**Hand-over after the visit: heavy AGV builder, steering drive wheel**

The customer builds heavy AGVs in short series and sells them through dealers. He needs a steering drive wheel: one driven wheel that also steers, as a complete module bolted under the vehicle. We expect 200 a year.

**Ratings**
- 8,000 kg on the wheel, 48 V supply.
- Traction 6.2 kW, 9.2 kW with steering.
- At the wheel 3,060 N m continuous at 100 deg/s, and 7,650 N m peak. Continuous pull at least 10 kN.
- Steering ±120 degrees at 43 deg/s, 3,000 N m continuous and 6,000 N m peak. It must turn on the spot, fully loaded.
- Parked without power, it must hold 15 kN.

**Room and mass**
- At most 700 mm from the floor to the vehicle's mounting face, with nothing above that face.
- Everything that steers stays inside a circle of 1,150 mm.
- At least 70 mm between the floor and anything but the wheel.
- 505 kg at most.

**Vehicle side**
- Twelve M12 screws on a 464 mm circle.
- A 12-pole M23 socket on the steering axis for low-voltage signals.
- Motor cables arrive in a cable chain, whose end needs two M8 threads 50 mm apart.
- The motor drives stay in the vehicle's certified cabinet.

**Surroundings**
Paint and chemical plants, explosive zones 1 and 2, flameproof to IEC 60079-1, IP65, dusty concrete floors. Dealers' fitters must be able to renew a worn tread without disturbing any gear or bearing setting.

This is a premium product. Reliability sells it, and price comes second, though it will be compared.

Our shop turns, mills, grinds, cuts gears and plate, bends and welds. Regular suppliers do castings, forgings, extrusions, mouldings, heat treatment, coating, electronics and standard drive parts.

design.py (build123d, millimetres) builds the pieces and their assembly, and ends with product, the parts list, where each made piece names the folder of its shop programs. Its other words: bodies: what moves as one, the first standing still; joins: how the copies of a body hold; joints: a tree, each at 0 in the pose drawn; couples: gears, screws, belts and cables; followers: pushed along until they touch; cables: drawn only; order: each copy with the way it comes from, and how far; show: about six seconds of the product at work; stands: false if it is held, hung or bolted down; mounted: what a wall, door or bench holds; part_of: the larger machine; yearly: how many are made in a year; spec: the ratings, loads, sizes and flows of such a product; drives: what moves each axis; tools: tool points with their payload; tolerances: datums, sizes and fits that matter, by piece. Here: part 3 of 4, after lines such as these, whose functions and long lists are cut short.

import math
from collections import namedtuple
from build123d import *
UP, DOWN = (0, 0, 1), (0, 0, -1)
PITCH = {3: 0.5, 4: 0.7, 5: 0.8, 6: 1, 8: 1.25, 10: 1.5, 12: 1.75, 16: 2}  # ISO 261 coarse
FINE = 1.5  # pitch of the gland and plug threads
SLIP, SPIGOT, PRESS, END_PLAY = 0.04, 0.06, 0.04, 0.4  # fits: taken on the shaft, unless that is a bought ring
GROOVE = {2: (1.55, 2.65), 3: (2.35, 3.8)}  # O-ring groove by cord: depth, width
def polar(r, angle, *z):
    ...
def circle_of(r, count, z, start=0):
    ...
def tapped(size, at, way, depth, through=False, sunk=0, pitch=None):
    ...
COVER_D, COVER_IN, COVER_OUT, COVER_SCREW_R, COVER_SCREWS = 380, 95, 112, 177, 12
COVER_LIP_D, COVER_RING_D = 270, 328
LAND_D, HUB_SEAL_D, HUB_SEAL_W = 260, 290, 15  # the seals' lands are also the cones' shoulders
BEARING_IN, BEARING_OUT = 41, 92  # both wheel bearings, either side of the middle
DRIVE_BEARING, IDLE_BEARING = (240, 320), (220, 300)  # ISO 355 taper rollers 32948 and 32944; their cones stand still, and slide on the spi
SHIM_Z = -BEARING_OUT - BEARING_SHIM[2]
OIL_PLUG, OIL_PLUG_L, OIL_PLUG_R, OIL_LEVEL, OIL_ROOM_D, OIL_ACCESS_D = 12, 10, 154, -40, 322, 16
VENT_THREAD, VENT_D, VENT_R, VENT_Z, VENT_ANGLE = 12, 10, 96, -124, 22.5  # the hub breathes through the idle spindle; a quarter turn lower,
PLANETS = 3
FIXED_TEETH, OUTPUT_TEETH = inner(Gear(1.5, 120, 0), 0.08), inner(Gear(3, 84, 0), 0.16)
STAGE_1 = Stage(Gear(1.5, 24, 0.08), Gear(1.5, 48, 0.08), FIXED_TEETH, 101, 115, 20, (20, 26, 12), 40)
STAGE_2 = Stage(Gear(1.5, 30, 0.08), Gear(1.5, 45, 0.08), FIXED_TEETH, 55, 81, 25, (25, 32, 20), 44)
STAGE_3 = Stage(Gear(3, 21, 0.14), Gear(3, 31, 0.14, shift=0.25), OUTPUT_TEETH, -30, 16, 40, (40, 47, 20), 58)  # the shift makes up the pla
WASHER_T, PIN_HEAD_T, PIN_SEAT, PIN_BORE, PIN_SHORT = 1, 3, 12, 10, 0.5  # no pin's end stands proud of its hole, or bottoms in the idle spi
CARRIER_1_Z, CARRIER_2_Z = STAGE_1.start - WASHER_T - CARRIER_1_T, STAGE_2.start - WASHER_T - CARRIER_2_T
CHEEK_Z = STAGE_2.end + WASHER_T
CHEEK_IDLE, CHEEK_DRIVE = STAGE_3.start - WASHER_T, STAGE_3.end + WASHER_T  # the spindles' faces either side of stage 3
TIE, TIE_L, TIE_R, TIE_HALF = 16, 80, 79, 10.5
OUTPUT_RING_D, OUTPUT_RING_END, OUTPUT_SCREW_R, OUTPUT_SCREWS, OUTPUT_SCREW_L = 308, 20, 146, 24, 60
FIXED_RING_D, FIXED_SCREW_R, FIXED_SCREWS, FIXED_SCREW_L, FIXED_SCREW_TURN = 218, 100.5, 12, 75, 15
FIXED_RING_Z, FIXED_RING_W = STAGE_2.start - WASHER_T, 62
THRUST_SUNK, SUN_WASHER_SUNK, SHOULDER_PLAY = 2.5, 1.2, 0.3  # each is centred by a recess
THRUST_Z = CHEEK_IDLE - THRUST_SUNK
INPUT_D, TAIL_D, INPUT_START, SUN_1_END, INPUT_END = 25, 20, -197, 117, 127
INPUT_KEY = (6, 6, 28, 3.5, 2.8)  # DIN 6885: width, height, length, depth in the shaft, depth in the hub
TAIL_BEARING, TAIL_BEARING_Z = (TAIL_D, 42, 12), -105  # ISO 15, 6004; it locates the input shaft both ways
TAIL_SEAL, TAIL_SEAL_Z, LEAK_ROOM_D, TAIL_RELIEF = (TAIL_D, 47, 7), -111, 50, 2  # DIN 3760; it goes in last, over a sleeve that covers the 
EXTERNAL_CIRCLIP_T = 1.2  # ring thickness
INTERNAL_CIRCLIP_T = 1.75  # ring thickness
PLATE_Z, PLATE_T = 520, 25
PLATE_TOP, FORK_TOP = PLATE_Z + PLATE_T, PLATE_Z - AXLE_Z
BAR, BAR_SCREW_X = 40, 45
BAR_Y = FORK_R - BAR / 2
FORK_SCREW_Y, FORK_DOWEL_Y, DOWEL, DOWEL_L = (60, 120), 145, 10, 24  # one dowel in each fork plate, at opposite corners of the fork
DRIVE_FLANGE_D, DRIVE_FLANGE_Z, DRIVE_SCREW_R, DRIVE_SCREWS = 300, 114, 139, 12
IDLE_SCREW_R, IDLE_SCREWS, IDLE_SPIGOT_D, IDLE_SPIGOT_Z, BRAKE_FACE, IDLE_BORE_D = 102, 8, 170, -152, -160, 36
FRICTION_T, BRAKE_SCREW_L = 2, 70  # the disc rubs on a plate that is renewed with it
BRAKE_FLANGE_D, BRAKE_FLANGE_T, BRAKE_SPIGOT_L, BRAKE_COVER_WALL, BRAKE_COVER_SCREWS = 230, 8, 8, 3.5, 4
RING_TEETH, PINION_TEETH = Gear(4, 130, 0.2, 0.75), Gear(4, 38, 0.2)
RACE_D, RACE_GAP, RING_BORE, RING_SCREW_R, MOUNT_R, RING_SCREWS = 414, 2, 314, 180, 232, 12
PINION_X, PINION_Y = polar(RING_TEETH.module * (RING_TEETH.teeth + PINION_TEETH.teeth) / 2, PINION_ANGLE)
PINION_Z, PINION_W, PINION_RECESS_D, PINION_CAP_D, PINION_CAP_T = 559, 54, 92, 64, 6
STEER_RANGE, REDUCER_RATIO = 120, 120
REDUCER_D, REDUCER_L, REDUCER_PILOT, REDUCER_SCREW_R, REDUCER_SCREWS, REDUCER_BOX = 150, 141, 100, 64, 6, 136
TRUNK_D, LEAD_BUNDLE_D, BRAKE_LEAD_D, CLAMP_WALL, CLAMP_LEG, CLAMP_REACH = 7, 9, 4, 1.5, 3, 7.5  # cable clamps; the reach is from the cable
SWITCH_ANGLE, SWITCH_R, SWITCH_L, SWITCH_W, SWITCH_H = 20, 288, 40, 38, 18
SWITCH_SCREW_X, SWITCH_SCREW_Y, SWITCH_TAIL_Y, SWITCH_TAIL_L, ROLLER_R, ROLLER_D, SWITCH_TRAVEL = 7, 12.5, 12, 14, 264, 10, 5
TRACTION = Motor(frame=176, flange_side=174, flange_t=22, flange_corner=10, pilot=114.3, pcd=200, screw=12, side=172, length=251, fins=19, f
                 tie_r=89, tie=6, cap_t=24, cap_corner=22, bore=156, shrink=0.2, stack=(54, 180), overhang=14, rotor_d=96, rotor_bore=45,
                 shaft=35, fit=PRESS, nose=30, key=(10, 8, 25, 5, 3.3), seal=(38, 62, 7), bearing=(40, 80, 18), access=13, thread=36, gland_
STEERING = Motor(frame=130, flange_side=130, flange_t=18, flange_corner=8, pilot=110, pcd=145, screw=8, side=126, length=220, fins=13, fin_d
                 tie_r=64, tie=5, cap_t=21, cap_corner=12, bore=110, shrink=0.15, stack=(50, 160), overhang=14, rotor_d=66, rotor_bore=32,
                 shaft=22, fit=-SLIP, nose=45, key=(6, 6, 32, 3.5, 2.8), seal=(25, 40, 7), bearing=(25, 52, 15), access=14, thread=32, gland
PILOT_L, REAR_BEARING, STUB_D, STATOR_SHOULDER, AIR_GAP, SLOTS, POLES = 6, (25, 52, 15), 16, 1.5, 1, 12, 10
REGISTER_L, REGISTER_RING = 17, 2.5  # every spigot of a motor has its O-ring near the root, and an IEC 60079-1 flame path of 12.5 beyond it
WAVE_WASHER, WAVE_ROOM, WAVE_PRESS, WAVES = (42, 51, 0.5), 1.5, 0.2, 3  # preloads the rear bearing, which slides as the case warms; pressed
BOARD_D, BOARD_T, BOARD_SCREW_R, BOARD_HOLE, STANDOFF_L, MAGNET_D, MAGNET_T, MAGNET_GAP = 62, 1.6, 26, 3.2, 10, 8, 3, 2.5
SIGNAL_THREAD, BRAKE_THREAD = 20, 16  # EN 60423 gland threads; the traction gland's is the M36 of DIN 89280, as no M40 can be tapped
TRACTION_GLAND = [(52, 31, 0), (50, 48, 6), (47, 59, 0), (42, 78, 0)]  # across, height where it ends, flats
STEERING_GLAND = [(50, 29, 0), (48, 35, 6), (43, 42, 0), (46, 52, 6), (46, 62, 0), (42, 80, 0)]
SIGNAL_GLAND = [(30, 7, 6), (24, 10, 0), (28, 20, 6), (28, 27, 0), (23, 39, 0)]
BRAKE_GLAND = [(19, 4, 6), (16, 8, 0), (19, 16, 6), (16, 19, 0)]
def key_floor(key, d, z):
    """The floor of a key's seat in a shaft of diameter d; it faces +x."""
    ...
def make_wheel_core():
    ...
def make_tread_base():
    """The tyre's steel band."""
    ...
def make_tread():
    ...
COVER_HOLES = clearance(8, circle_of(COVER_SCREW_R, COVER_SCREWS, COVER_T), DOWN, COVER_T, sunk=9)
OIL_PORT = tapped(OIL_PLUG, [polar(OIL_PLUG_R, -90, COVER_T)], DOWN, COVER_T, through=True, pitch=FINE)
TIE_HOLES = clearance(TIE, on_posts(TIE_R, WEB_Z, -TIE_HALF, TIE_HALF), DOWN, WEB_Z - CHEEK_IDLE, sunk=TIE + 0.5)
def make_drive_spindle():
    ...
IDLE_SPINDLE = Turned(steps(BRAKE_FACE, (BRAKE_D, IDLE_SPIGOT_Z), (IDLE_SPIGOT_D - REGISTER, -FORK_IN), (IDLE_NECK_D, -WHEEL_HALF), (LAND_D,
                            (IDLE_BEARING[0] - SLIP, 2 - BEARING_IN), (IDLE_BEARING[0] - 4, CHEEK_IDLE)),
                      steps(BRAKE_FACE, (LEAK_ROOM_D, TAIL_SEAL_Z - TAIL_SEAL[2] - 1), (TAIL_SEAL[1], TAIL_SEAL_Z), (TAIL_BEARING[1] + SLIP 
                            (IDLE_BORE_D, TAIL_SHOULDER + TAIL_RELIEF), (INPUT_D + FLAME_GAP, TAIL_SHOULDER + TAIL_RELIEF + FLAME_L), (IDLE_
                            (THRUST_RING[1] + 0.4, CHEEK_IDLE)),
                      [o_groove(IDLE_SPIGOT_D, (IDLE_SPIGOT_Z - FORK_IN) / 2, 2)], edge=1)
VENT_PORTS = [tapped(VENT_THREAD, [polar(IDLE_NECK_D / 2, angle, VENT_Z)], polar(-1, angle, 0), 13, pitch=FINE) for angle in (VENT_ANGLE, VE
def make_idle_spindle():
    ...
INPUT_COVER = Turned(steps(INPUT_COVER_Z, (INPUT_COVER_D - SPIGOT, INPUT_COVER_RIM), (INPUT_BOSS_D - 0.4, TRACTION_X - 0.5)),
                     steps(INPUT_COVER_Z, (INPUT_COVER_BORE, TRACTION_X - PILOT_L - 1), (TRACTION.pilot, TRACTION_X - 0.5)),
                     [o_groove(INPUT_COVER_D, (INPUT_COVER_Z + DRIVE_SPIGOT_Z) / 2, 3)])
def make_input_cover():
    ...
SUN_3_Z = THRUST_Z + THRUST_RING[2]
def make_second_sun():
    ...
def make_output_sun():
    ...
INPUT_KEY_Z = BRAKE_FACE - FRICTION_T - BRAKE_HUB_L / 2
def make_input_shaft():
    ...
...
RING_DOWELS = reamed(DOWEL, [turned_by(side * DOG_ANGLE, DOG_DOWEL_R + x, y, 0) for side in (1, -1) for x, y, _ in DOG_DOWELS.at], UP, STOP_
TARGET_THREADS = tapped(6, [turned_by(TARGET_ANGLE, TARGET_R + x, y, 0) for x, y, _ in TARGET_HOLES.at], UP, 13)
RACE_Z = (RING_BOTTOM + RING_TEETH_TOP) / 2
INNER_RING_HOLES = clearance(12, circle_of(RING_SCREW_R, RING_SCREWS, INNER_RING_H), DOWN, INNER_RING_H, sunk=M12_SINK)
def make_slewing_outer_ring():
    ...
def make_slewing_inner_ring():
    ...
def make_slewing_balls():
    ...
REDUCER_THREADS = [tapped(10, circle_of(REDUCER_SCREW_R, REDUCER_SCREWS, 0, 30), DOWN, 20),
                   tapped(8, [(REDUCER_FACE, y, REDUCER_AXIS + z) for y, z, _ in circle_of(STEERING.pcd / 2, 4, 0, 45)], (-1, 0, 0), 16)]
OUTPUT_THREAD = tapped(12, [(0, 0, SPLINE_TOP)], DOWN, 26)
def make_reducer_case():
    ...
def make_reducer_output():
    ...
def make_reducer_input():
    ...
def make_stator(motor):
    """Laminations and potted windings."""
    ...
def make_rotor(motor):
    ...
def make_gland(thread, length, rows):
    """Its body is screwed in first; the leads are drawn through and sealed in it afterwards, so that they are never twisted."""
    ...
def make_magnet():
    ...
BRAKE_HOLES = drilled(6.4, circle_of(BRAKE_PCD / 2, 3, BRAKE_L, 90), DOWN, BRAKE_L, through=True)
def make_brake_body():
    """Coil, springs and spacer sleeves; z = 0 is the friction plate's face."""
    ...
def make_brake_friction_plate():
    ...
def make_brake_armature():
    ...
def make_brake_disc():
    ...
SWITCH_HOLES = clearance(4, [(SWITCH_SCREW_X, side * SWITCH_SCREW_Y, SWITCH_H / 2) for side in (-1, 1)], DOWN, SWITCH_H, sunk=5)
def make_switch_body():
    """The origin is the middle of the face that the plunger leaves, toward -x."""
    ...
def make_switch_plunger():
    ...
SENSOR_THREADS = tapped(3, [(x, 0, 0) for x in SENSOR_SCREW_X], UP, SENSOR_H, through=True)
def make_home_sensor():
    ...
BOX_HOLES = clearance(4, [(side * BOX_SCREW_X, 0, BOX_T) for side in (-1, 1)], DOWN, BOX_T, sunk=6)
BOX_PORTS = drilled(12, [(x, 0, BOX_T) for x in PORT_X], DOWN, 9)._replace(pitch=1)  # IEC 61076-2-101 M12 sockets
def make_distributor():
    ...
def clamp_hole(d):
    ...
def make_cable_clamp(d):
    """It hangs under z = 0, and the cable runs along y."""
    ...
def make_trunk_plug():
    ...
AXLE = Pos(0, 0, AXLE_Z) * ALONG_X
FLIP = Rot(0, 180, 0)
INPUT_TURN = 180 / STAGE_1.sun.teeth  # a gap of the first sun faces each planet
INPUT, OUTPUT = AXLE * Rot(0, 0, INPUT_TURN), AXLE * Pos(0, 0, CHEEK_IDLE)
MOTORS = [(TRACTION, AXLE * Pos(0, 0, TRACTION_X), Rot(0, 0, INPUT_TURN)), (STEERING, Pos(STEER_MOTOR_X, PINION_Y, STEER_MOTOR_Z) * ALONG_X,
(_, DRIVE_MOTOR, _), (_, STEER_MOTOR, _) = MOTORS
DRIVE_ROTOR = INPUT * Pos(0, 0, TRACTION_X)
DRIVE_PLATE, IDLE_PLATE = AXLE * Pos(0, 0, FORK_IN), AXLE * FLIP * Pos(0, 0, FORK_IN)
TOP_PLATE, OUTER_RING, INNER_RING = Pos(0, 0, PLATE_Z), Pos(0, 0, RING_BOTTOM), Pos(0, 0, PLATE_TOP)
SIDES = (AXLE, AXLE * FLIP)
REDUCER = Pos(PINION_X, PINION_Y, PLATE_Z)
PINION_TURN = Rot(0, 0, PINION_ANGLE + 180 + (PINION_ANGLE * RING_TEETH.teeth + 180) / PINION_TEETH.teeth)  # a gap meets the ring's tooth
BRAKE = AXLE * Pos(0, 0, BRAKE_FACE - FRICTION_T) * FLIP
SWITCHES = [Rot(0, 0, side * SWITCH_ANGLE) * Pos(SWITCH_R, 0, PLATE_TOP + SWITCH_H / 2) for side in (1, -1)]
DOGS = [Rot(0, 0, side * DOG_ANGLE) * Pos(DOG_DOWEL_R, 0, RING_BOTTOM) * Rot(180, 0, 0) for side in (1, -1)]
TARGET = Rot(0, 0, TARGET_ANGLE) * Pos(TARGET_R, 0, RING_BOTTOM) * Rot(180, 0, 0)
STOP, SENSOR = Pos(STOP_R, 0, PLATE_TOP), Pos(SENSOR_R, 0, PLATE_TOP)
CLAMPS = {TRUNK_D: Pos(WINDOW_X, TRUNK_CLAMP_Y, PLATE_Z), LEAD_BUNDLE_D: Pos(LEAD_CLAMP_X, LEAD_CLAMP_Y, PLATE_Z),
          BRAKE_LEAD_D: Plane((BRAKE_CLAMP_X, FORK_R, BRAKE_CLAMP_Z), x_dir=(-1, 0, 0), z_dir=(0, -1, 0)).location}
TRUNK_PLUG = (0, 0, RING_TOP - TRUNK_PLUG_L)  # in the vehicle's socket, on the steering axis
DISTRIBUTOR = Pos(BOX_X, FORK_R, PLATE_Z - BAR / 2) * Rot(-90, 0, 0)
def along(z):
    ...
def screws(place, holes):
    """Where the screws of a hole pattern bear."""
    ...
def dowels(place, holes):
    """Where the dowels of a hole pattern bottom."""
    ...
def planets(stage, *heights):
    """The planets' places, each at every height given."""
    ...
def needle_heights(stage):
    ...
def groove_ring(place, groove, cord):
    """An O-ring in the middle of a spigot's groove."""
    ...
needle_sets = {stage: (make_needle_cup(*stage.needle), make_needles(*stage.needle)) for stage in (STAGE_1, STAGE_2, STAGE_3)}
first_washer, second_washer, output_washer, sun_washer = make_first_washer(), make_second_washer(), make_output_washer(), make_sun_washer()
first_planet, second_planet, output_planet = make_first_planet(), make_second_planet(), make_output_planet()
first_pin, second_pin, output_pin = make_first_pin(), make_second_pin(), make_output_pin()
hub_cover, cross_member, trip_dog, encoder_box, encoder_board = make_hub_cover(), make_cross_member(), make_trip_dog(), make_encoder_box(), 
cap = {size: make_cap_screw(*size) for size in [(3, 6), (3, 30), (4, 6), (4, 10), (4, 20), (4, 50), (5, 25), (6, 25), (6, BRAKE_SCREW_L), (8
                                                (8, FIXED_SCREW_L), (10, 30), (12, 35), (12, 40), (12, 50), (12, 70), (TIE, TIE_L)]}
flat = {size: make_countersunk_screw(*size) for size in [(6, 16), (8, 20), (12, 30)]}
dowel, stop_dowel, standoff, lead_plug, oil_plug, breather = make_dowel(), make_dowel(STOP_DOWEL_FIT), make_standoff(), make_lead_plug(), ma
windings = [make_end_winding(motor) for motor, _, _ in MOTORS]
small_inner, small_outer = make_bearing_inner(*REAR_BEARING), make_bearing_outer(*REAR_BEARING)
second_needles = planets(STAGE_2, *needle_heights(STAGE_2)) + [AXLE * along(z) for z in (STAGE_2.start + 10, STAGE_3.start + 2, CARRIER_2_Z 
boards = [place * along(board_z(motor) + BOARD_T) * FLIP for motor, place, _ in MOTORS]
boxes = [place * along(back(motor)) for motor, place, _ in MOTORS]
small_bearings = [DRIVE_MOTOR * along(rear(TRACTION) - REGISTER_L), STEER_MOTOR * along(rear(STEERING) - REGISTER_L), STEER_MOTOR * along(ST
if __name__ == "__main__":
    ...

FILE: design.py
    front_bearing = DRIVE_MOTOR * along(TRACTION.flange_t + REGISTER_L - TRACTION.bearing[2])
    pinion_place = Pos(PINION_X, PINION_Y, PINION_Z) * PINION_TURN
    cap_place = pinion_place * along(PINION_W - PINION_CAP_T)

    assembly = Compound(children=[
        OUTER_RING * make_slewing_outer_ring(),  # Slewing outer ring-1
        INNER_RING * make_slewing_inner_ring(),  # Slewing inner ring-1
        along(RACE_Z) * make_slewing_balls(),  # Slewing balls-1
        *[place * cap[12, 70] for place in screws(INNER_RING, INNER_RING_HOLES)],  # Slewing screw
        *[place * trip_dog for place in DOGS],  # Trip dog
        *[place * flat[8, 20] for owner, holes in ((DOGS[0], DOG_HOLES), (DOGS[1], DOG_HOLES), (STOP, STOP_HOLES)) for place in screws(owner, holes)],  # Stop screw
        *[place * stop_dowel for owner, holes in ((OUTER_RING, RING_DOWELS), (TOP_PLATE, PLATE_STOP_DOWELS)) for place in dowels(owner, holes)],  # Stop dowel
        TARGET * make_home_target(),  # Home target-1
        *[place * flat[6, 16] for place in screws(TARGET, TARGET_HOLES)],  # Target screw
        TOP_PLATE * make_top_plate(),  # Top plate-1
        DRIVE_PLATE * make_drive_fork_plate(),  # Drive fork plate-1
        IDLE_PLATE * make_idle_fork_plate(),  # Idle fork plate-1
        *[Pos(0, side * BAR_Y, PLATE_Z - BAR / 2) * cross_member for side in (-1, 1)],  # Cross member
        *[place * cap[12, 35] for place in screws(TOP_PLATE, PLATE_FORK_HOLES)],  # Top screw
        *[Pos(x, y, z - DOWEL_L / 2) * dowel for pair, z in ((FORK_DOWELS_AT, PLATE_Z), (RING_DOWELS_AT, PLATE_TOP)) for x, y, _ in pair],  # Dowel
        *[place * cap[12, 50] for owner in (DRIVE_PLATE, IDLE_PLATE) for place in screws(owner, FORK_BAR_HOLES)],  # Cross member screw
        *[place * cap[12, 50] for place in screws(DRIVE_PLATE, DRIVE_PLATE_HOLES)],  # Drive spindle screw
        *[place * cap[12, 40] for place in screws(IDLE_PLATE, IDLE_PLATE_HOLES)],  # Idle spindle screw
        AXLE * make_wheel_core(),  # Wheel core-1
        AXLE * make_tread_base(),  # Tread base-1
        AXLE * make_tread(),  # Tread-1
        *[side * along(COVER_IN) * hub_cover for side in SIDES],  # Hub cover
        *[side * along(COVER_IN + GROOVE[3][0] / 2) * make_o_ring(COVER_RING_D + 3, 3) for side in SIDES],  # Hub O-ring
        *[place * cap[8, 20] for side in SIDES for place in screws(side * along(COVER_IN), COVER_HOLES)],  # Hub cover screw
        *[screws(side * along(COVER_IN), OIL_PORT)[0] * oil_plug for side in SIDES],  # Oil plug
        SIDES[0] * along(COVER_IN) * make_lip_seal(LAND_D, HUB_SEAL_D, HUB_SEAL_W, dust_lip=True),  # Drive hub seal-1
        SIDES[1] * along(COVER_IN) * make_lip_seal(LAND_D, HUB_SEAL_D, HUB_SEAL_W, dust_lip=True),  # Idle hub seal-1
        SIDES[0] * along(BEARING_IN) * make_taper_cup(*DRIVE_BEARING),  # Drive bearing cup-1
        SIDES[0] * along(BEARING_IN) * make_taper_cone(*DRIVE_BEARING),  # Drive bearing cone-1
        SIDES[0] * along(BEARING_IN) * make_taper_rollers(*DRIVE_BEARING),  # Drive bearing rollers-1
        SIDES[1] * along(BEARING_IN) * make_taper_cup(*IDLE_BEARING),  # Idle bearing cup-1
        SIDES[1] * along(BEARING_IN) * make_taper_cone(*IDLE_BEARING),  # Idle bearing cone-1
        SIDES[1] * along(BEARING_IN) * make_taper_rollers(*IDLE_BEARING),  # Idle bearing rollers-1
        AXLE * along(SHIM_Z) * make_bearing_shim(),  # Bearing shim-1
        OUTPUT * make_output_ring_gear(),  # Output ring gear-1
        *[place * cap[8, OUTPUT_SCREW_L] for place in screws(OUTPUT, OUTPUT_RING_HOLES)],  # Output ring screw
        AXLE * make_drive_spindle(),  # Drive spindle-1
        AXLE * make_idle_spindle(),  # Idle spindle-1
        groove_ring(AXLE, IDLE_SPINDLE.grooves[0], 2),  # Brake O-ring-1
        *[screws(AXLE, port)[0] * breather for port in VENT_PORTS],  # Breather
        *[place * cap[TIE, TIE_L] for place in screws(AXLE, TIE_HOLES)],  # Tie screw
        *[place * output_pin for place in planets(STAGE_3, CHEEK_IDLE)],  # Output pin
        *[place * output_planet for place in planets(STAGE_3, STAGE_3.start + END_PLAY / 2)],  # Output planet
        *[place * needle_sets[STAGE_3][0] for place in planets(STAGE_3, *needle_heights(STAGE_3))],  # Output needle cup
        *[place * needle_sets[STAGE_3][1] for place in planets(STAGE_3, *needle_heights(STAGE_3))],  # Output needles
        *[place * output_washer for place in planets(STAGE_3, CHEEK_IDLE, STAGE_3.end)],  # Output washer
        AXLE * along(THRUST_Z) * make_thrust_ring(),  # Thrust ring-1
        AXLE * along(SUN_3_Z) * make_output_sun(),  # Output sun-1
        AXLE * along(CARRIER_2_Z) * make_second_carrier(),  # Second carrier-1
        *[place * second_pin for place in planets(STAGE_2, STAGE_2.start - WASHER_T)],  # Second pin
        *[place * second_planet for place in planets(STAGE_2, STAGE_2.start + END_PLAY / 2)],  # Second planet
        *[place * needle_sets[STAGE_2][0] for place in second_needles],  # Second needle cup
        *[place * needle_sets[STAGE_2][1] for place in second_needles],  # Second needles
        *[place * second_washer for place in planets(STAGE_2, STAGE_2.start - WASHER_T, STAGE_2.end)],  # Second washer
        *[place * dowel for place in dowels(AXLE * along(CARRIER_2_Z), POST_DOWELS)],  # Cheek dowel
        AXLE * along(CHEEK_Z) * make_carrier_cheek(),  # Carrier cheek-1
        *[place * flat[8, 20] for place in screws(AXLE * along(CHEEK_Z), CHEEK_HOLES)],  # Cheek screw
        *[AXLE * along(stage.start - WASHER_T - SUN_WASHER_SUNK) * sun_washer for stage in (STAGE_2, STAGE_1)],  # Sun washer
        AXLE * along(STAGE_2.start) * make_second_sun(),  # Second sun-1
        AXLE * along(CARRIER_1_Z) * make_first_carrier(),  # First carrier-1
        *[place * first_pin for place in planets(STAGE_1, STAGE_1.start - WASHER_T)],  # First pin
        *[place * first_planet for place in planets(STAGE_1, STAGE_1.start + END_PLAY / 2)],  # First planet
        *[place * needle_sets[STAGE_1][0] for place in planets(STAGE_1, *needle_heights(STAGE_1))],  # First needle cup
        *[place * needle_sets[STAGE_1][1] for place in planets(STAGE_1, *needle_heights(STAGE_1))],  # First needles

        *[place * first_washer for place in planets(STAGE_1, STAGE_1.start - WASHER_T, STAGE_1.end)],  # First washer
        AXLE * along(FIXED_RING_Z) * make_fixed_ring_gear(),  # Fixed ring gear-1
        *[place * cap[8, FIXED_SCREW_L] for place in screws(AXLE * along(FIXED_RING_Z), FIXED_RING_HOLES)],  # Fixed ring screw
        INPUT * make_input_shaft(),  # Input shaft-1
        INPUT * key_floor(INPUT_KEY, TAIL_D, INPUT_KEY_Z).location * make_key(INPUT_KEY),  # Input key-1
        INPUT * make_coupling(),  # Coupling-1
        AXLE * make_input_cover(),  # Input cover-1
        groove_ring(AXLE, INPUT_COVER.grooves[0], 3),  # Input cover O-ring-1
        AXLE * along(TAIL_BEARING_Z) * make_bearing_inner(*TAIL_BEARING),  # Tail bearing inner-1
        AXLE * along(TAIL_BEARING_Z) * make_bearing_outer(*TAIL_BEARING),  # Tail bearing outer-1
        AXLE * along(TAIL_BEARING_Z - EXTERNAL_CIRCLIP_T) * make_external_circlip_ring(),  # Shaft circlip-1
        AXLE * along(TAIL_BEARING_Z - INTERNAL_CIRCLIP_T) * make_internal_circlip_ring(),  # Bore circlip-1
        AXLE * along(TAIL_SEAL_Z) * FLIP * make_lip_seal(*TAIL_SEAL),  # Tail seal-1
        BRAKE * along(-FRICTION_T) * make_brake_friction_plate(),  # Brake friction plate-1
        BRAKE * make_brake_body(),  # Brake body-1
        BRAKE * make_brake_armature(),  # Brake armature-1
        INPUT * along(BRAKE_FACE - FRICTION_T) * Rot(180, 0, 0) * make_brake_disc(),  # Brake disc-1
        *[place * cap[6, BRAKE_SCREW_L] for place in screws(BRAKE, BRAKE_HOLES)],  # Brake screw
        AXLE * make_brake_cover(),  # Brake cover-1
        groove_ring(AXLE, BRAKE_COVER.grooves[0], 2),  # Brake O-ring-2
        *[place * flat[6, 16] for place in screws(AXLE, BRAKE_COVER_HOLES)],  # Brake cover screw
        screws(IDLE_PLATE, LEAD_THREAD)[0] * make_gland(BRAKE_THREAD, 8, BRAKE_GLAND),  # Brake gland-1
        DRIVE_MOTOR * make_traction_housing(),  # Traction housing-1
        DRIVE_MOTOR * make_traction_flange(),  # Traction flange-1
        DRIVE_MOTOR * make_traction_cap(),  # Traction cap-1
        DRIVE_ROTOR * make_traction_shaft(),  # Traction shaft-1
        DRIVE_MOTOR * make_stator(TRACTION),  # Traction stator-1
        *[DRIVE_MOTOR * place * windings[0] for place in (along(TRACTION.stack[0]) * FLIP, along(TRACTION.stack[1]))],  # Traction winding
        DRIVE_ROTOR * make_rotor(TRACTION),  # Traction rotor-1
        DRIVE_ROTOR * key_floor(TRACTION.key, TRACTION.shaft, key_z(TRACTION)).location * make_key(TRACTION.key),  # Traction key-1
        front_bearing * make_bearing_inner(*TRACTION.bearing),  # Front bearing inner-1
        front_bearing * make_bearing_outer(*TRACTION.bearing),  # Front bearing outer-1
        *[groove_ring(DRIVE_MOTOR, part(TRACTION).grooves[0], 2) for part in (flange_blank, cap_blank)],  # Traction O-ring
        groove_ring(DRIVE_MOTOR, flange_blank(TRACTION).grooves[1], 2),  # Pilot O-ring-1
        DRIVE_MOTOR * along(seal_z(TRACTION) - TRACTION.seal[2]) * make_lip_seal(*TRACTION.seal),  # Traction seal-1
        *[place * cap[6, 25] for holes in (flange_holes(TRACTION)[1], cap_holes(TRACTION)[0]) for place in screws(DRIVE_MOTOR, holes)],  # Traction case screw
        *[DRIVE_MOTOR * Pos(x, y, TRACTION.flange_t) * cap[12, 35] for x, y, _ in flange_holes(TRACTION)[0].at],  # Traction motor screw
        screws(DRIVE_MOTOR, housing_holes(TRACTION)[2])[0] * make_gland(TRACTION.thread, 9, TRACTION_GLAND),  # Traction gland-1
        STEER_MOTOR * make_steering_housing(),  # Steering housing-1
        STEER_MOTOR * make_steering_flange(),  # Steering flange-1
        STEER_MOTOR * make_steering_cap(),  # Steering cap-1
        STEER_MOTOR * make_steering_shaft(),  # Steering shaft-1
        STEER_MOTOR * make_stator(STEERING),  # Steering stator-1
        *[STEER_MOTOR * place * windings[1] for place in (along(STEERING.stack[0]) * FLIP, along(STEERING.stack[1]))],  # Steering winding
        STEER_MOTOR * make_rotor(STEERING),  # Steering rotor-1
        STEER_MOTOR * key_floor(STEERING.key, STEERING.shaft, key_z(STEERING)).location * make_key(STEERING.key),  # Steering key-1
        *[groove_ring(STEER_MOTOR, part(STEERING).grooves[k], 2) for part, k in ((flange_blank, 0), (cap_blank, 0), (flange_blank, 1))],  # Steering O-ring
        STEER_MOTOR * along(seal_z(STEERING) - STEERING.seal[2]) * make_lip_seal(*STEERING.seal),  # Steering seal-1
        *[place * cap[5, 25] for holes in (flange_holes(STEERING)[1], cap_holes(STEERING)[0]) for place in screws(STEER_MOTOR, holes)],  # Steering case screw
        *[STEER_MOTOR * Pos(x, y, STEERING.flange_t) * cap[8, 30] for x, y, _ in flange_holes(STEERING)[0].at],  # Steering motor screw
        screws(STEER_MOTOR, housing_holes(STEERING)[2])[0] * make_gland(STEERING.thread, 9, STEERING_GLAND),  # Steering gland-1
        *[place * small_inner for place in small_bearings],  # Motor bearing inner
        *[place * small_outer for place in small_bearings],  # Motor bearing outer
        *[place * along(REAR_BEARING[2] - WAVE_PRESS) * make_wave_washer() for place in small_bearings[:2]],  # Wave washer
        *[place * turn * along(holder_z(motor)) * make_magnet_holder() for motor, place, turn in MOTORS],  # Magnet holder
        *[place * turn * along(board_z(motor) - MAGNET_GAP - MAGNET_T) * make_magnet() for motor, place, turn in MOTORS],  # Encoder magnet
        *[place * standoff for motor, owner, _ in MOTORS for place in screws(owner, cap_holes(motor)[2])],  # Standoff
        *[place * encoder_board for place in boards],  # Encoder board
        *[owner * Pos(point) * cap[3, 6] for motor, owner, _ in MOTORS for point in circle_of(BOARD_SCREW_R, 4, board_z(motor) + BOARD_T, 45)],  # Board screw
        *[place * encoder_box for place in boxes],  # Encoder box
        *[groove_ring(place, cap_blank(motor).grooves[1], 2) for motor, place, _ in MOTORS],  # Encoder O-ring
        *[place * cap[4, 50] for owner in boxes for place in screws(owner, ENCODER_HOLES)],  # Encoder box screw
        *[screws(owner, EARTH_THREAD)[0] * cap[4, 6] for owner in boxes],  # Earth screw
        *[screws(owner, ENCODER_GLAND_THREAD)[0] * make_gland(SIGNAL_THREAD, 8, SIGNAL_GLAND) for owner in boxes],  # Signal gland
        REDUCER * make_reducer_case(),  # Reducer case-1
        REDUCER * PINION_TURN * make_reducer_output(),  # Reducer output-1
        STEER_MOTOR * make_reducer_input(),  # Reducer input-1
        *[place * cap[10, 30] for place in screws(TOP_PLATE, PLATE_REDUCER_HOLES)],  # Reducer screw
        pinion_place * make_steering_pinion(),  # Steering pinion-1
        cap_place * make_pinion_cap(),  # Pinion cap-1
        cap_place * along(PINION_CAP_T) * flat[12, 30],  # Pinion screw-1
        STOP * make_stop_block(),  # Stop block-1
        SWITCHES[0] * Rot(180, 0, 0) * make_switch_body(),  # Limit switch-1
        SWITCHES[1] * make_switch_body(),  # Limit switch-2
        *[place * make_switch_plunger() for place in SWITCHES],  # Switch plunger
        *[place * cap[4, 20] for owner in SWITCHES for place in screws(owner, SWITCH_HOLES)],  # Switch screw
        SENSOR * make_home_sensor(),  # Home sensor-1
        *[place * cap[3, 30] for place in screws(TOP_PLATE, PLATE_SENSOR_HOLES)],  # Sensor screw
        DISTRIBUTOR * make_distributor(),  # Distributor-1
        *[place * cap[4, 20] for place in screws(DISTRIBUTOR, BOX_HOLES)],  # Distributor screw
        *[place * lead_plug for place in screws(DISTRIBUTOR, BOX_PORTS)],  # Lead plug
        CLAMPS[TRUNK_D] * make_cable_clamp(TRUNK_D),  # Trunk clamp-1
        CLAMPS[LEAD_BUNDLE_D] * make_cable_clamp(LEAD_BUNDLE_D),  # Lead clamp-1
        CLAMPS[BRAKE_LEAD_D] * make_cable_clamp(BRAKE_LEAD_D),  # Brake lead clamp-1
        *[screws(place, clamp_hole(d))[0] * cap[4, 10] for d, place in CLAMPS.items()],  # Clamp screw
        Pos(TRUNK_PLUG) * make_trunk_plug(),  # Trunk plug-1
    ])


# ---- The product
def copies(name, first=1, last=None):
    return [f"{name}-{k}" for k in range(first, (last or first) + 1)]


def made(name, material, finish):
    return {name: {"folder": name.lower().replace(" ", "_"), "material": material, "finish": finish}}


def bought(name, finish="bright steel", material="steel", grams=None, threads=()):
    return {"bought": name, "finish": finish, "material": material, **({"grams": grams} if grams else {}), **({"threads": list(threads)} if threads else {})}


def female(*patterns):
    return [{"male": False, "d": holes.size, "pitch": holes.pitch, "from": list(p), "to": list(Vector(p) + Vector(holes.way) * holes.depth)} for holes in patterns for p in holes.at]


def male(d, pitch, length):
    return [{"male": True, "d": d, "pitch": pitch, "from": [0, 0, 0], "to": [0, 0, -length]}]


def screw(standard, size, length):
    """Class 12.9, countersunk ones 10.9; each is tightened to its torque with medium thread locker."""
    return {"bought": f"{standard} M{size}x{length}", "finish": "blackened steel"}


def o_ring(bore, cord):
    return bought(f"O-ring {bore} x {cord}, NBR 70", "black rubber", "rubber NBR")


def lip_seal(bore, d, width, dust_lip=False):
    """DIN 3760; one with a dust lip is packed with grease between its lips."""
    return bought(f"rotary shaft seal {bore} x {d} x {width}, type {'AS' if dust_lip else 'A'}, fkm", "black rubber", "rubber FKM")


def key(size):
    return bought("parallel key DIN6885 A {} x {} x {}, steel C45".format(*size), material="steel C45")


def needle_bearing(name, stage, caged=True):
    bore, d, width = stage.needle
    series, needles = ("drawn cup needle bearing HK", "needles in a steel cage") if caged else ("full-complement drawn cup needle bearing HN", "needles")
    return {f"{name} {part}": bought(f"{series}{bore}{width}, {bore} x {d} x {width}", material=material)
            for part, material in (("needle cup", "case-hardened sheet steel"), ("needles", f"bearing steel 100Cr6 {needles}"))}


def ball_bearing(name, designation):
    return {f"{name} bearing {part}": bought(designation, material="bearing steel 100Cr6") for part in ("inner", "outer")}


def taper_bearing(name, designation, *grams):
    return {f"{name} bearing {part}": bought(designation, STEEL, "bearing steel 100Cr6", mass) for part, mass in zip(("cup", "cone", "rollers"), grams)}


def circlip(name, grams):
    """Sprung into its groove with pliers."""
    return {**bought(name, "blackened spring steel", "spring steel", grams), "flexible": True}


def cable_clamp(d):
    return bought(f"moulded cable clamp for {d} mm, one M4 screw", "black plastic", "PA6", 1)


GREY, STEEL, BLACK, TAN = "#3b3d3e paint", "ground steel", "blackened steel", "#b07a48 rubber"
BRONZE, GLAND = "phosphor bronze", "#444647 chrome"
S355, CRMO, CASE, ALUMINIUM = "structural steel S355", "alloy steel 42CrMo4", "case-hardening steel 16MnCr5", "aluminium 6061-T6"
SLEWING_RING = "four-point ball slewing bearing 414 x 25, external gear module 4, 130 teeth, sealed and greased"
REDUCER_UNIT = "right-angle planetary reducer, size 150, 120 to 1, 1000 N m rated, 2000 N m peak"
TYRE = "press-on tyre 500 x 226, bore 410: electrically conductive cast polyurethane, 93 Shore A, bonded to a steel band and ground true; for 8,000 kg"
BRAKE_UNIT = "spring-applied brake 46 N m, 24 V 40 W, bore 20, 148 x 57, with friction plate"
SWITCH_UNIT = "flameproof limit switch with roller plunger, 24 V 1 A, IP67, normally closed, trips at 2 mm"
TRACTION_KIT = "frameless servo motor 156 x 126, 48 V 162 A 6200 W, 30 N m at 2000 rpm, 75 N m peak, with thermistor"
STEERING_KIT = "frameless servo motor 110 x 110, 48 V 78 A 3000 W, 9.5 N m at 3000 rpm, 19 N m peak, with thermistor"

# The module is sold for explosive zones 1 and 2: the motors with their encoder boxes, and the brake's room, are flameproof enclosures.
PIECES = {
    **made("Top plate", S355, GREY), **made("Drive fork plate", S355, GREY), **made("Idle fork plate", S355, GREY), **made("Cross member", S355, GREY),
    **made("Wheel core", "ductile iron", GREY), **made("Hub cover", S355, GREY),
    "Tread base": bought(TYRE, GREY, S355, 18600), "Tread": bought(TYRE, TAN, "polyurethane 93 Shore A, conductive", 14700),
    **made("Drive spindle", CRMO, GREY), **made("Idle spindle", CRMO, GREY), **made("Input cover", ALUMINIUM, "aluminium"), **made("Brake cover", S355, GREY),
    **made("Input shaft", CASE, STEEL), **made("Coupling", CRMO, STEEL), **made("Second sun", CASE, STEEL), **made("Output sun", CASE, STEEL),
    **made("First planet", CASE, STEEL), **made("Second planet", CASE, STEEL), **made("Output planet", CASE, STEEL),
    **made("First pin", CASE, STEEL), **made("Second pin", CASE, STEEL), **made("Output pin", CASE, STEEL),
    **made("First carrier", CRMO, "steel"), **made("Second carrier", CRMO, "steel"), **made("Carrier cheek", "steel C45", STEEL),
    **made("Fixed ring gear", CRMO, "steel"), **made("Output ring gear", CRMO, "steel"),
    **made("First washer", BRONZE, "bronze"), **made("Second washer", BRONZE, "bronze"), **made("Output washer", BRONZE, "bronze"),
    **made("Thrust ring", BRONZE, "bronze"), **made("Sun washer", BRONZE, "bronze"), **made("Bearing shim", "steel C45", STEEL),
    **made("Steering pinion", CASE, BLACK), **made("Pinion cap", "steel C45", BLACK), **made("Trip dog", CRMO, BLACK), **made("Stop block", CRMO, BLACK),
    **made("Home target", S355, GREY),
    **made("Traction housing", "aluminium 6063-T6", GREY), **made("Traction flange", ALUMINIUM, GREY), **made("Traction cap", ALUMINIUM, GREY), **made("Traction shaft", CRMO, "steel"),
    **made("Steering housing", "aluminium 6063-T6", GREY), **made("Steering flange", ALUMINIUM, GREY), **made("Steering cap", ALUMINIUM, GREY), **made("Steering shaft", CRMO, "steel"),
    **made("Magnet holder", "brass C360", "brass"), **made("Encoder box", ALUMINIUM, GREY), **made("Encoder board", "FR4", "green plastic"),
    "Slewing outer ring": bought(SLEWING_RING, GREY, CRMO, 33000, female(MOUNT_THREADS, DOG_THREADS, TARGET_THREADS)),
    "Slewing inner ring": bought(SLEWING_RING, GREY, CRMO, 24000),
    "Slewing balls": bought(SLEWING_RING, STEEL, "bearing steel 100Cr6", 2900),
    "Reducer case": bought(REDUCER_UNIT, GREY, "steel", 24000, female(*REDUCER_THREADS)),
    "Reducer output": bought(REDUCER_UNIT, STEEL, CRMO, 6000, female(OUTPUT_THREAD)),
    "Reducer input": bought(REDUCER_UNIT, STEEL, CRMO, 900),
    "Traction stator": bought(TRACTION_KIT, "grey steel", "electrical steel M270-35A", 10800), "Traction winding": bought(TRACTION_KIT, "copper", "copper", 900),
    "Traction rotor": bought(TRACTION_KIT, "nickel steel", "steel and magnets", 5300),
    "Steering stator": bought(STEERING_KIT, "grey steel", "electrical steel M270-35A", 4800), "Steering winding": bought(STEERING_KIT, "copper", "copper", 350),
    "Steering rotor": bought(STEERING_KIT, "nickel steel", "steel and magnets", 2200),
    "Brake body": bought(BRAKE_UNIT, "zinc steel", "mild steel S235", 2830), "Brake armature": bought(BRAKE_UNIT, "grey steel", "mild steel S235", 960),
    "Brake disc": bought(BRAKE_UNIT, "black linings", "steel hub, aluminium disc with linings", 415), "Brake friction plate": bought(BRAKE_UNIT, "grey steel", "stainless steel 420", 245),
    **taper_bearing("Drive", "taper roller bearing 32948, 240 x 320 x 51", 3000, 5200, 2700), **taper_bearing("Idle", "taper roller bearing 32944, 220 x 300 x 51", 2800, 4700, 2500),
    **ball_bearing("Tail", "sealed ball bearing 6004, 20 x 42 x 12"),
    "Shaft circlip": circlip("shaft circlip DIN 471 20 x 1.2, groove 19 x 1.3", 1.3),
    "Bore circlip": circlip("bore circlip DIN 472 42 x 1.75, groove 44.5 x 1.85", 5.4),
    **ball_bearing("Front", "sealed ball bearing 6208, 40 x 80 x 18"), **ball_bearing("Motor", "sealed ball bearing 6205, 25 x 52 x 15"),
    **needle_bearing("First", STAGE_1), **needle_bearing("Second", STAGE_2, caged=False), **needle_bearing("Output", STAGE_3, caged=False),
    "Wave washer": {**bought("wave spring washer {} x {} x {} for ball bearings, 3.5 free, 150 N at 2".format(*WAVE_WASHER), material="spring steel"), "flexible": True},
    "Drive hub seal": lip_seal(LAND_D, HUB_SEAL_D, HUB_SEAL_W, dust_lip=True), "Idle hub seal": lip_seal(LAND_D, HUB_SEAL_D, HUB_SEAL_W, dust_lip=True),
    "Tail seal": lip_seal(*TAIL_SEAL), "Traction seal": lip_seal(*TRACTION.seal), "Steering seal": lip_seal(*STEERING.seal),
    "Oil plug": bought("taper screw plug DIN906 M12x1.5, steel, hexagon socket 6", BLACK, "mild steel S235", 6.9, male(OIL_PLUG, FINE, OIL_PLUG_L)),
    "Breather": bought("flameproof breather and drain plug M12 x 1.5, sintered bronze element, IP66", GLAND, "brass", 16, male(VENT_THREAD, FINE, 8)),
    "Hub O-ring": o_ring(COVER_RING_D, 3), "Input cover O-ring": o_ring(218, 3), "Brake O-ring": o_ring(166, 2),
    "Traction O-ring": o_ring(152, 2), "Steering O-ring": o_ring(106, 2), "Pilot O-ring": o_ring(110, 2), "Encoder O-ring": o_ring(72, 2),
    "Input key": key(INPUT_KEY), "Traction key": key(TRACTION.key), "Steering key": key(STEERING.key),
    "Dowel": {"bought": f"ISO2338 {DOWEL}x{DOWEL_L}"}, "Cheek dowel": {"bought": f"ISO2338 {DOWEL}x{DOWEL_L}"},
    "Stop dowel": bought(f"hardened dowel pin {DOWEL} m6 x {DOWEL_L}, steel, ISO 8734", STEEL, "hardened steel, 60 HRC", 14.7),
    "Traction gland": bought("flameproof barrier cable gland M36 x 1.5, bore 31", GLAND, "brass", 620, male(TRACTION.thread, FINE, 9)),
    "Steering gland": bought("flameproof barrier cable gland M32 x 1.5, bore 27", GLAND, "brass", 560, male(STEERING.thread, FINE, 9)),
    "Signal gland": bought("flameproof barrier cable gland M20 x 1.5", GLAND, "brass", 110, male(SIGNAL_THREAD, FINE, 8)),
    "Brake gland": bought("flameproof cable gland M16 x 1.5", GLAND, "brass", 30, male(BRAKE_THREAD, FINE, 8)),
    "Encoder magnet": bought("diametric magnet 8 x 3, N35H", "nickel steel", "neodymium", 1.1),
    "Standoff": bought("hexagon standoff M3 x 10, male-female, brass", "brass", "brass", 2, male(3, PITCH[3], 6) + female(tapped(3, [(0, 0, STANDOFF_L)], DOWN, 7))),
    "Limit switch": bought(SWITCH_UNIT, GREY, "zinc", 110), "Switch plunger": bought(SWITCH_UNIT, "grey steel", "stainless steel 304", 12),
    "Home sensor": bought("flat inductive proximity sensor 32 x 20 x 6, 24 V, PNP, range 3.5 mm, encapsulated for zone 1, IP67, zinc case", GREY, "zinc", 18, female(SENSOR_THREADS)),
    "Distributor": bought("passive signal distributor, 4 keyed M12 sockets, 24 V 4 A, IP67", "dark grey plastic", "PBT-GF30", 120, female(BOX_PORTS)),
    "Lead plug": bought("keyed M12 plug, field-wireable, 4 poles, 24 V 4 A", "black plastic", "TPU", 12, male(12, 1, 8)),
    "Trunk clamp": cable_clamp(TRUNK_D), "Lead clamp": cable_clamp(LEAD_BUNDLE_D), "Brake lead clamp": cable_clamp(BRAKE_LEAD_D),
    "Trunk plug": bought("keyed M23 plug, field-wireable, 12 poles, 24 V 8 A", GLAND, "brass", 60),
    "Slewing screw": screw("ISO4762", 12, 70), "Top screw": screw("ISO4762", 12, 35), "Cross member screw": screw("ISO4762", 12, 50),
    "Drive spindle screw": screw("ISO4762", 12, 50), "Idle spindle screw": screw("ISO4762", 12, 40), "Hub cover screw": screw("ISO4762", 8, 20),
    "Output ring screw": screw("ISO4762", 8, OUTPUT_SCREW_L), "Fixed ring screw": screw("ISO4762", 8, FIXED_SCREW_L), "Tie screw": screw("ISO4762", TIE, TIE_L), "Cheek screw": screw("ISO10642", 8, 20),
    "Brake screw": screw("ISO4762", 6, BRAKE_SCREW_L), "Brake cover screw": screw("ISO10642", 6, 16), "Reducer screw": screw("ISO4762", 10, 30), "Pinion screw": screw("ISO10642", 12, 30),
    "Traction case screw": screw("ISO4762", 6, 25), "Traction motor screw": screw("ISO4762", 12, 35),
    "Steering case screw": screw("ISO4762", 5, 25), "Steering motor screw": screw("ISO4762", 8, 30),
    "Board screw": screw("ISO4762", 3, 6), "Encoder box screw": screw("ISO4762", 4, 50), "Earth screw": screw("ISO4762", 4, 6),
    "Stop screw": screw("ISO10642", 8, 20), "Target screw": screw("ISO10642", 6, 16), "Switch screw": screw("ISO4762", 4, 20), "Sensor screw": screw("ISO4762", 3, 30),
    "Distributor screw": screw("ISO4762", 4, 20), "Clamp screw": screw("ISO4762", 4, 10),
}

EACH = range(1, PLANETS + 1)
# Balls, rollers, needles and their cages roll at a speed of their own; each set is listed with one of its races
BODIES = {
    "vehicle": ["Slewing outer ring-1", *copies("Trip dog", 1, 2), *copies("Stop screw", 1, 4), *copies("Stop dowel", 1, 4), "Home target-1", *copies("Target screw", 1, 2), "Trunk plug-1"],
    "wheel": ["Wheel core-1", "Tread base-1", "Tread-1", *copies("Hub cover", 1, 2), *copies("Hub O-ring", 1, 2), *copies("Hub cover screw", 1, 2 * COVER_SCREWS), "Drive hub seal-1", "Idle hub seal-1",
              "Drive bearing cup-1", "Idle bearing cup-1", "Drive bearing rollers-1", "Idle bearing rollers-1", "Output ring gear-1",
              *copies("Output ring screw", 1, OUTPUT_SCREWS), *copies("Oil plug", 1, 2)],
    **{f"output planet {k}": [f"Output planet-{k}", *copies("Output needle cup", 2 * k - 1, 2 * k)] for k in EACH},
    "second carrier": ["Second carrier-1", "Output sun-1", *copies("Second pin", 1, PLANETS), *copies("Second needles", 1, PLANETS), *copies("Second washer", 1, 2 * PLANETS),
                       *copies("Second needle cup", 5, 6), "Sun washer-1", "Carrier cheek-1", *copies("Cheek dowel", 1, PLANETS), *copies("Cheek screw", 1, 2 * PLANETS)],
    **{f"second planet {k}": [f"Second planet-{k}", f"Second needle cup-{k}"] for k in EACH},
    "first carrier": ["First carrier-1", "Second sun-1", *copies("First pin", 1, PLANETS), *copies("First needles", 1, PLANETS), *copies("First washer", 1, 2 * PLANETS), "Second needle cup-4",
                      "Sun washer-2"],
    **{f"first planet {k}": [f"First planet-{k}", f"First needle cup-{k}"] for k in EACH},
    "traction rotor": ["Traction rotor-1", "Traction shaft-1", "Traction key-1", "Coupling-1", "Input shaft-1", "Input key-1", "Brake disc-1", "Magnet holder-1", "Encoder magnet-1",
                       "Front bearing inner-1", "Motor bearing inner-1", "Tail bearing inner-1", "Shaft circlip-1", *copies("Second needles", 4, 6)],
    "pinion": ["Steering pinion-1", "Pinion cap-1", "Pinion screw-1", "Reducer output-1"],
    "steering rotor": ["Steering rotor-1", "Steering shaft-1", "Steering key-1", "Reducer input-1", "Magnet holder-2", "Encoder magnet-2", *copies("Motor bearing inner", 2, 3)],
    "left plunger": ["Switch plunger-1"],
    "right plunger": ["Switch plunger-2"],
}
FORK_COPIES = {"Slewing screw": RING_SCREWS, "Cross member": 2, "Top screw": 12, "Dowel": 4, "Cross member screw": 4, "Drive spindle screw": DRIVE_SCREWS, "Idle spindle screw": IDLE_SCREWS,
               "Tie screw": 2 * PLANETS, "Breather": 2, "Output pin": PLANETS, "Output needles": 2 * PLANETS, "Output washer": 2 * PLANETS, "Fixed ring screw": FIXED_SCREWS, "Brake screw": 3,
               "Brake cover screw": BRAKE_COVER_SCREWS, "Traction winding": 2, "Traction O-ring": 2, "Traction case screw": 8, "Traction motor screw": 4, "Steering winding": 2,
               "Steering O-ring": 3, "Steering case screw": 8, "Steering motor screw": 4, "Motor bearing outer": 3, "Wave washer": 2, "Brake O-ring": 2, "Standoff": 8, "Encoder board": 2, "Board screw": 8, "Encoder box": 2,
               "Encoder O-ring": 2, "Encoder box screw": 8, "Earth screw": 2, "Signal gland": 2, "Reducer screw": REDUCER_SCREWS, "Limit switch": 2, "Switch screw": 4, "Sensor screw": 2,
               "Distributor screw": 2, "Lead plug": 4, "Clamp screw": len(CLAMPS)}
MOVING = {copy.rpartition("-")[0] for body in BODIES.values() for copy in body}
BODIES["fork"] = [copy for name in PIECES if name in FORK_COPIES or name not in MOVING for copy in copies(name, 1, FORK_COPIES.get(name))] + copies("Stop screw", 5, 6) + copies("Stop dowel", 5, 6)

# Keys, splines and screws carry the torque from the motors to the wheel and the pinion. The finished hub is filled to its level with synthetic gear oil, ISO VG 220.
JOINS = [
    *[[part, seat, "press"] for part, seat in [
        ("Tread base-1", "Wheel core-1"), ("Drive bearing cup-1", "Wheel core-1"), ("Idle bearing cup-1", "Wheel core-1"), ("Drive hub seal-1", "Hub cover-1"), ("Idle hub seal-1", "Hub cover-2"),
        ("Tail seal-1", "Idle spindle-1"), ("Tail bearing inner-1", "Input shaft-1"), ("Coupling-1", "Traction shaft-1"),
        *[(f"{motor} {part}-1", f"{motor} {seat}-1") for motor in ("Traction", "Steering") for part, seat in (("stator", "housing"), ("seal", "flange"))],
        ("Front bearing inner-1", "Traction shaft-1"), ("Motor bearing inner-1", "Traction shaft-1"), ("Motor bearing inner-2", "Steering shaft-1"), ("Motor bearing inner-3", "Steering shaft-1"),
        ("Front bearing outer-1", "Traction flange-1"), ("Motor bearing outer-3", "Steering flange-1"),
        ("Traction rotor-1", "Traction shaft-1"), ("Steering rotor-1", "Steering shaft-1"),
        ("Second needle cup-4", "Second sun-1"), ("Second needle cup-5", "Output sun-1"), ("Second needle cup-6", "Output sun-1"),
        *[(f"{stage} pin-{k}", f"{stage} carrier-1") for stage in ("First", "Second") for k in EACH],
        *[(f"{stage} needle cup-{k}", f"{stage} planet-{k}") for stage in ("First", "Second") for k in EACH],
        *[(f"{part}-{k}", seat) for part, seat in (("Output pin", "Drive spindle-1"), ("Cheek dowel", "Second carrier-1")) for k in EACH],
        *zip(copies("Stop dowel", 1, 6), ["Slewing outer ring-1"] * 4 + ["Top plate-1"] * 2),
        *[(f"Output needle cup-{k}", f"Output planet-{(k + 1) // 2}") for k in range(1, 2 * PLANETS + 1)],
        *zip(copies("Dowel", 1, 4), ["Drive fork plate-1", "Idle fork plate-1"] + ["Slewing inner ring-1"] * 2)]],
    *[[part, seat, "glue"] for part, seat in [("Magnet holder-1", "Traction shaft-1"), ("Magnet holder-2", "Steering shaft-1"),
                                              ("Encoder magnet-1", "Magnet holder-1"), ("Encoder magnet-2", "Magnet holder-2")]],
]


def hinge(name, on, place, axis=(1, 0, 0), **more):
    return {"name": name, "type": "hinge", "on": on, "moves": more.pop("moves", name), "at": list(place.position), "axis": list(axis), **more}


JOINTS = [
    hinge("steer", "vehicle", along(RACE_Z), UP, moves="fork", range=[-STEER_RANGE, STEER_RANGE]),
    hinge("drive", "fork", AXLE, moves="wheel"),
    hinge("traction rotor", "fork", AXLE),
    hinge("second carrier", "fork", AXLE * along(CARRIER_2_Z)),
    hinge("first carrier", "fork", AXLE * along(CARRIER_1_Z)),
    *[hinge(f"{name} planet {k}", on, place) for name, on, stage in (("output", "fork", STAGE_3), ("second", "second carrier", STAGE_2), ("first", "first carrier", STAGE_1))
      for k, place in zip(EACH, planets(stage, (stage.start + stage.end) / 2))],
    hinge("pinion", "fork", REDUCER, UP),
    hinge("steering rotor", "fork", STEER_MOTOR),
    *[{"name": f"{side} limit", "type": "slide", "on": "fork", "moves": f"{side} plunger", "at": list(place.position), "axis": list(polar(1, angle, 0)), "range": [0, SWITCH_TRAVEL]}
      for side, place, angle in zip(("left", "right"), SWITCHES, (SWITCH_ANGLE, -SWITCH_ANGLE))],
]


def couple(follows, drive, ratio, follower, driver, **more):
    return {"follows": follows, "drive": drive, "ratio": ratio, "between": [follower, driver], **more}

COUPLES = [
    *[couple(f"output planet {k}", "drive", OUTPUT_TEETH.teeth / STAGE_3.planet.teeth, f"Output planet-{k}", "Output ring gear-1") for k in EACH],
    couple("second carrier", "output planet 1", -STAGE_3.planet.teeth / STAGE_3.sun.teeth, "Output sun-1", "Output planet-1"),
    *[couple(f"second planet {k}", "second carrier", -FIXED_TEETH.teeth / STAGE_2.planet.teeth, f"Second planet-{k}", "Fixed ring gear-1", planet=True) for k in EACH],
    couple("first carrier", "second carrier", 1 + FIXED_TEETH.teeth / STAGE_2.sun.teeth, "Second sun-1", "Second planet-1", planet=True),
    *[couple(f"first planet {k}", "first carrier", -FIXED_TEETH.teeth / STAGE_1.planet.teeth, f"First planet-{k}", "Fixed ring gear-1", planet=True) for k in EACH],
    couple("traction rotor", "first carrier", 1 + FIXED_TEETH.teeth / STAGE_1.sun.teeth, "Input shaft-1", "First planet-1", planet=True),
    couple("pinion", "steer", RING_TEETH.teeth / PINION_TEETH.teeth, "Steering pinion-1", "Slewing outer ring-1", planet=True),
    couple("steering rotor", "pinion", REDUCER_RATIO, "Reducer input-1", "Reducer output-1", unit=True),
]

RIGHT, LEFT, FRONT, BEHIND = (1, 0, 0), (-1, 0, 0), (0, -1, 0), (0, 1, 0)


def put(names, way=None, travel=None):
    names = [names] if isinstance(names, str) else names
    return {"put": names, **({"from": list(way), "travel": travel} if way else {})}


def stretched(name):
    return {"put": [name], "in_place": "opened"}


def group(name, *moves):
    return {"group": name, "steps": list(moves)}


def unit(name, parts, k=1):
    return [f"{name} {part}-{k}" for part in parts]


RINGS, NEEDLES, TAPER = ("bearing inner", "bearing outer"), ("needle cup", "needles"), ("cup", "cone", "rollers")
KEY_WAY = polar(1, INPUT_TURN)


def planet_steps(stage):
    return [group(f"{stage} planet {k}", put(f"{stage} planet-{k}"), put(unit(stage, NEEDLES, k), RIGHT, 40)) for k in EACH]


def motor_steps(name, k, front_bearing, pilot_ring, key_way, *on_nose):
    four = lambda piece: copies(piece, 4 * k - 3, 4 * k)
    return [group(f"{name} rotor", put(f"{name} shaft-1"), put(f"{name} rotor-1", RIGHT, 300), put(front_bearing, LEFT, 90), put(unit("Motor", RINGS, k), RIGHT, 80),
                  put(f"Magnet holder-{k}", RIGHT, 10), put(f"Encoder magnet-{k}", RIGHT, 10)),
            group(f"{name} flange", put(f"{name} flange-1"), stretched(f"{name} O-ring-1"), stretched(pilot_ring)),
            group(f"{name} cap", put(f"{name} cap-1"), stretched(f"{name} O-ring-2"), stretched(f"Encoder O-ring-{k}"), put(f"Wave washer-{k}", LEFT, 25)),
            group(f"{name} encoder box", put(f"Encoder box-{k}"), put(f"Signal gland-{k}", UP, 20), put(f"Earth screw-{k}", RIGHT, 15)),
            group(f"{name} motor", put(f"{name} housing-1"), put([f"{name} stator-1", *copies(f"{name} winding", 1, 2)], LEFT, 200), put(f"{name} gland-1", UP, 20),
                  put(f"@{name} rotor", LEFT, 330), put(f"@{name} flange", LEFT, 100), put(copies(f"{name} case screw", 1, 4), LEFT, 90),
                  put(f"@{name} cap", RIGHT, 80), put(copies(f"{name} case screw", 5, 8), RIGHT, 70), put(f"{name} seal-1", LEFT, 60),
                  {"put": [f"{name} key-1"], "path": [[6 * v for v in key_way], [-50, 0, 0]]}, *on_nose,
                  put(four("Standoff"), RIGHT, 30), put(f"Encoder board-{k}", RIGHT, 10),
                  put(four("Board screw"), RIGHT, 15), put(f"@{name} encoder box", RIGHT, 50), put(four("Encoder box screw"), RIGHT, 70))]


ORDER = [
    *[group(f"Output planet {k}", put(f"Output planet-{k}"), put(unit("Output", NEEDLES, 2 * k - 1), LEFT, 30), put(unit("Output", NEEDLES, 2 * k), RIGHT, 30)) for k in EACH],
    group("drive cover", put("Hub cover-1"), put("Drive hub seal-1", LEFT, 25), put("Hub O-ring-1", LEFT, 10), put("Oil plug-1", RIGHT, 20)),
    group("idle cover", put("Hub cover-2"), put("Idle hub seal-1", RIGHT, 25), put("Hub O-ring-2", RIGHT, 10), put("Oil plug-2", LEFT, 20)),
    group("drive spindle", put("Drive spindle-1"), put("@drive cover", LEFT, 150), put(unit("Drive bearing", TAPER), LEFT, 130), put(copies("Output pin", 1, PLANETS), LEFT, 70),
          put([f"Output washer-{2 * k}" for k in EACH], LEFT, 70), *[put(f"@Output planet {k}", LEFT, 70) for k in EACH], put([f"Output washer-{2 * k - 1}" for k in EACH], LEFT, 25)),
    group("idle spindle", put("Idle spindle-1"), *[put(f"Breather-{k}", (0, -port.way[0], -port.way[1]), 40) for k, port in enumerate(VENT_PORTS, 1)],
          stretched("Brake O-ring-1"), put("Bearing shim-1", RIGHT, 80), put("Thrust ring-1", RIGHT, 10)),
    *planet_steps("Second"),
    group("Second carrier", put("Output sun-1"), put(unit("Second", NEEDLES, 5), LEFT, 50), put(unit("Second", NEEDLES, 6), RIGHT, 50), put("Second carrier-1", RIGHT, 30),
          put("Sun washer-1", RIGHT, 40), put(copies("Second pin", 1, PLANETS), RIGHT, 60), put(copies("Cheek dowel", 1, PLANETS), RIGHT, 30),
          put([f"Second washer-{2 * k - 1}" for k in EACH], RIGHT, 50), *[put(f"@Second planet {k}", RIGHT, 50) for k in EACH], put([f"Second washer-{2 * k}" for k in EACH], RIGHT, 20),
          put("Carrier cheek-1", RIGHT, 20), put(copies("Cheek screw", 1, 2 * PLANETS), RIGHT, 30)),
    *planet_steps("First"),
    *[group(f"First pin {k}", put(f"First pin-{k}"), put(f"First washer-{2 * k}", LEFT, 50), put(f"@First planet {k}", LEFT, 50), put(f"First washer-{2 * k - 1}", LEFT, 30)) for k in EACH],
    group("First carrier", put("Second sun-1"), put(unit("Second", NEEDLES, 4), LEFT, 50), put("First carrier-1", RIGHT, 30), put("Sun washer-2", RIGHT, 10),
          *[put(f"@First pin {k}", RIGHT, 60) for k in EACH]),
    group("input cover", put("Input cover-1"), stretched("Input cover O-ring-1")),
    group("brake cover", put("Brake cover-1"), stretched("Brake O-ring-2")),
    *motor_steps("Traction", 1, unit("Front", RINGS), "Pilot O-ring-1", (0, *KEY_WAY), put("Coupling-1", LEFT, 40)),
    *motor_steps("Steering", 2, unit("Motor", RINGS, 3), "Steering O-ring-3", BEHIND),
    group("top plate", put("Top plate-1"), put(["Trunk clamp-1", "Lead clamp-1"], DOWN, 15), put(copies("Clamp screw", 1, 2), DOWN, 20)),
    group("slewing ring", put(unit("Slewing", ("outer ring", "inner ring", "balls"))), put(copies("Dowel", 3, 4), DOWN, 25), put(copies("Stop dowel", 1, 4), DOWN, 35),
          put(copies("Trip dog", 1, 2), DOWN, 25), put("Home target-1", DOWN, 15), put([*copies("Stop screw", 1, 4), *copies("Target screw", 1, 2)], DOWN, 35)),
    put("Wheel core-1"), put(["Tread base-1", "Tread-1"], LEFT, 240),
    put("Output ring gear-1", RIGHT, 150), put(copies("Output ring screw", 1, OUTPUT_SCREWS), RIGHT, 170),
    put("@drive spindle", RIGHT, 170), put(copies("Hub cover screw", 1, COVER_SCREWS), RIGHT, 70),
    put(unit("Idle bearing", TAPER), LEFT, 90), put("@idle cover", LEFT, 35), put(copies("Hub cover screw", COVER_SCREWS + 1, 2 * COVER_SCREWS), LEFT, 45),
    put("@idle spindle", LEFT, 100), put(copies("Tie screw", 1, 2 * PLANETS), RIGHT, 210),
    put("@Second carrier", RIGHT, 180), put("Fixed ring gear-1", RIGHT, 95), put(copies("Fixed ring screw", 1, FIXED_SCREWS), RIGHT, 110),
    put("@First carrier", RIGHT, 95), put("Input shaft-1", RIGHT, 345),
    put(unit("Tail", RINGS), LEFT, 110), put("Shaft circlip-1", LEFT, 100), put("Bore circlip-1", LEFT, 100), put("Tail seal-1", LEFT, 100),
    put("@input cover", RIGHT, 60), put("Input key-1", (0, *KEY_WAY), 260),
    put("Drive fork plate-1", RIGHT, 45), put(copies("Drive spindle screw", 1, DRIVE_SCREWS), RIGHT, 75),
    put("Idle fork plate-1", LEFT, 70), put(copies("Idle spindle screw", 1, IDLE_SCREWS), LEFT, 85), put("Brake gland-1", BEHIND, 80),
    put(copies("Cross member", 1, 2), UP, 50), put(copies("Cross member screw", 1, 2), RIGHT, 75), put(copies("Cross member screw", 3, 4), LEFT, 85),
    put(copies("Dowel", 1, 2), UP, 20), put("@top plate", UP, 25), put(copies("Top screw", 1, 12), UP, 60),
    put(unit("Brake", ("friction plate", "body", "armature", "disc")), LEFT, 45), put(copies("Brake screw", 1, 3), LEFT, 85),
    put("@brake cover", LEFT, 130), put(copies("Brake cover screw", 1, BRAKE_COVER_SCREWS), LEFT, 130),
    put("@Traction motor", RIGHT, 220),  # its screws are laid into the housing's corner channels, and driven through the cap
    *[{"put": [copy], "path": [[37, 0, 0], [0, y, z]]} for copy, (y, z, _) in zip(copies("Traction motor screw", 1, 4), circle_of(40, 4, 0, 45))],
    put("Distributor-1", BEHIND, 230), put(copies("Distributor screw", 1, 2), BEHIND, 230), put(copies("Lead plug", 1, 4), BEHIND, 230),
    put("Brake lead clamp-1", BEHIND, 230), put("Clamp screw-3", BEHIND, 230),
    put(unit("Reducer", ("case", "output", "input")), DOWN, 100), put(copies("Reducer screw", 1, REDUCER_SCREWS), UP, 90),
    put("@Steering motor", RIGHT, 80), put(copies("Steering motor screw", 1, 4), RIGHT, 500),
    put(copies("Stop dowel", 5, 6), UP, 30), put("Stop block-1", UP, 20), put(copies("Stop screw", 5, 6), UP, 30), put("Home sensor-1", UP, 20), put(copies("Sensor screw", 1, 2), DOWN, 35),
    *[put([f"Limit switch-{k}", f"Switch plunger-{k}"], UP, 25) for k in (1, 2)], put(copies("Switch screw", 1, 4), UP, 30),
    put("@slewing ring", UP, 70), put(copies("Slewing screw", 1, RING_SCREWS), UP, 100),
    put("Steering pinion-1", UP, 70), put("Pinion cap-1", UP, 25), put("Pinion screw-1", UP, 45), put("Trunk plug-1", UP, 40),
]
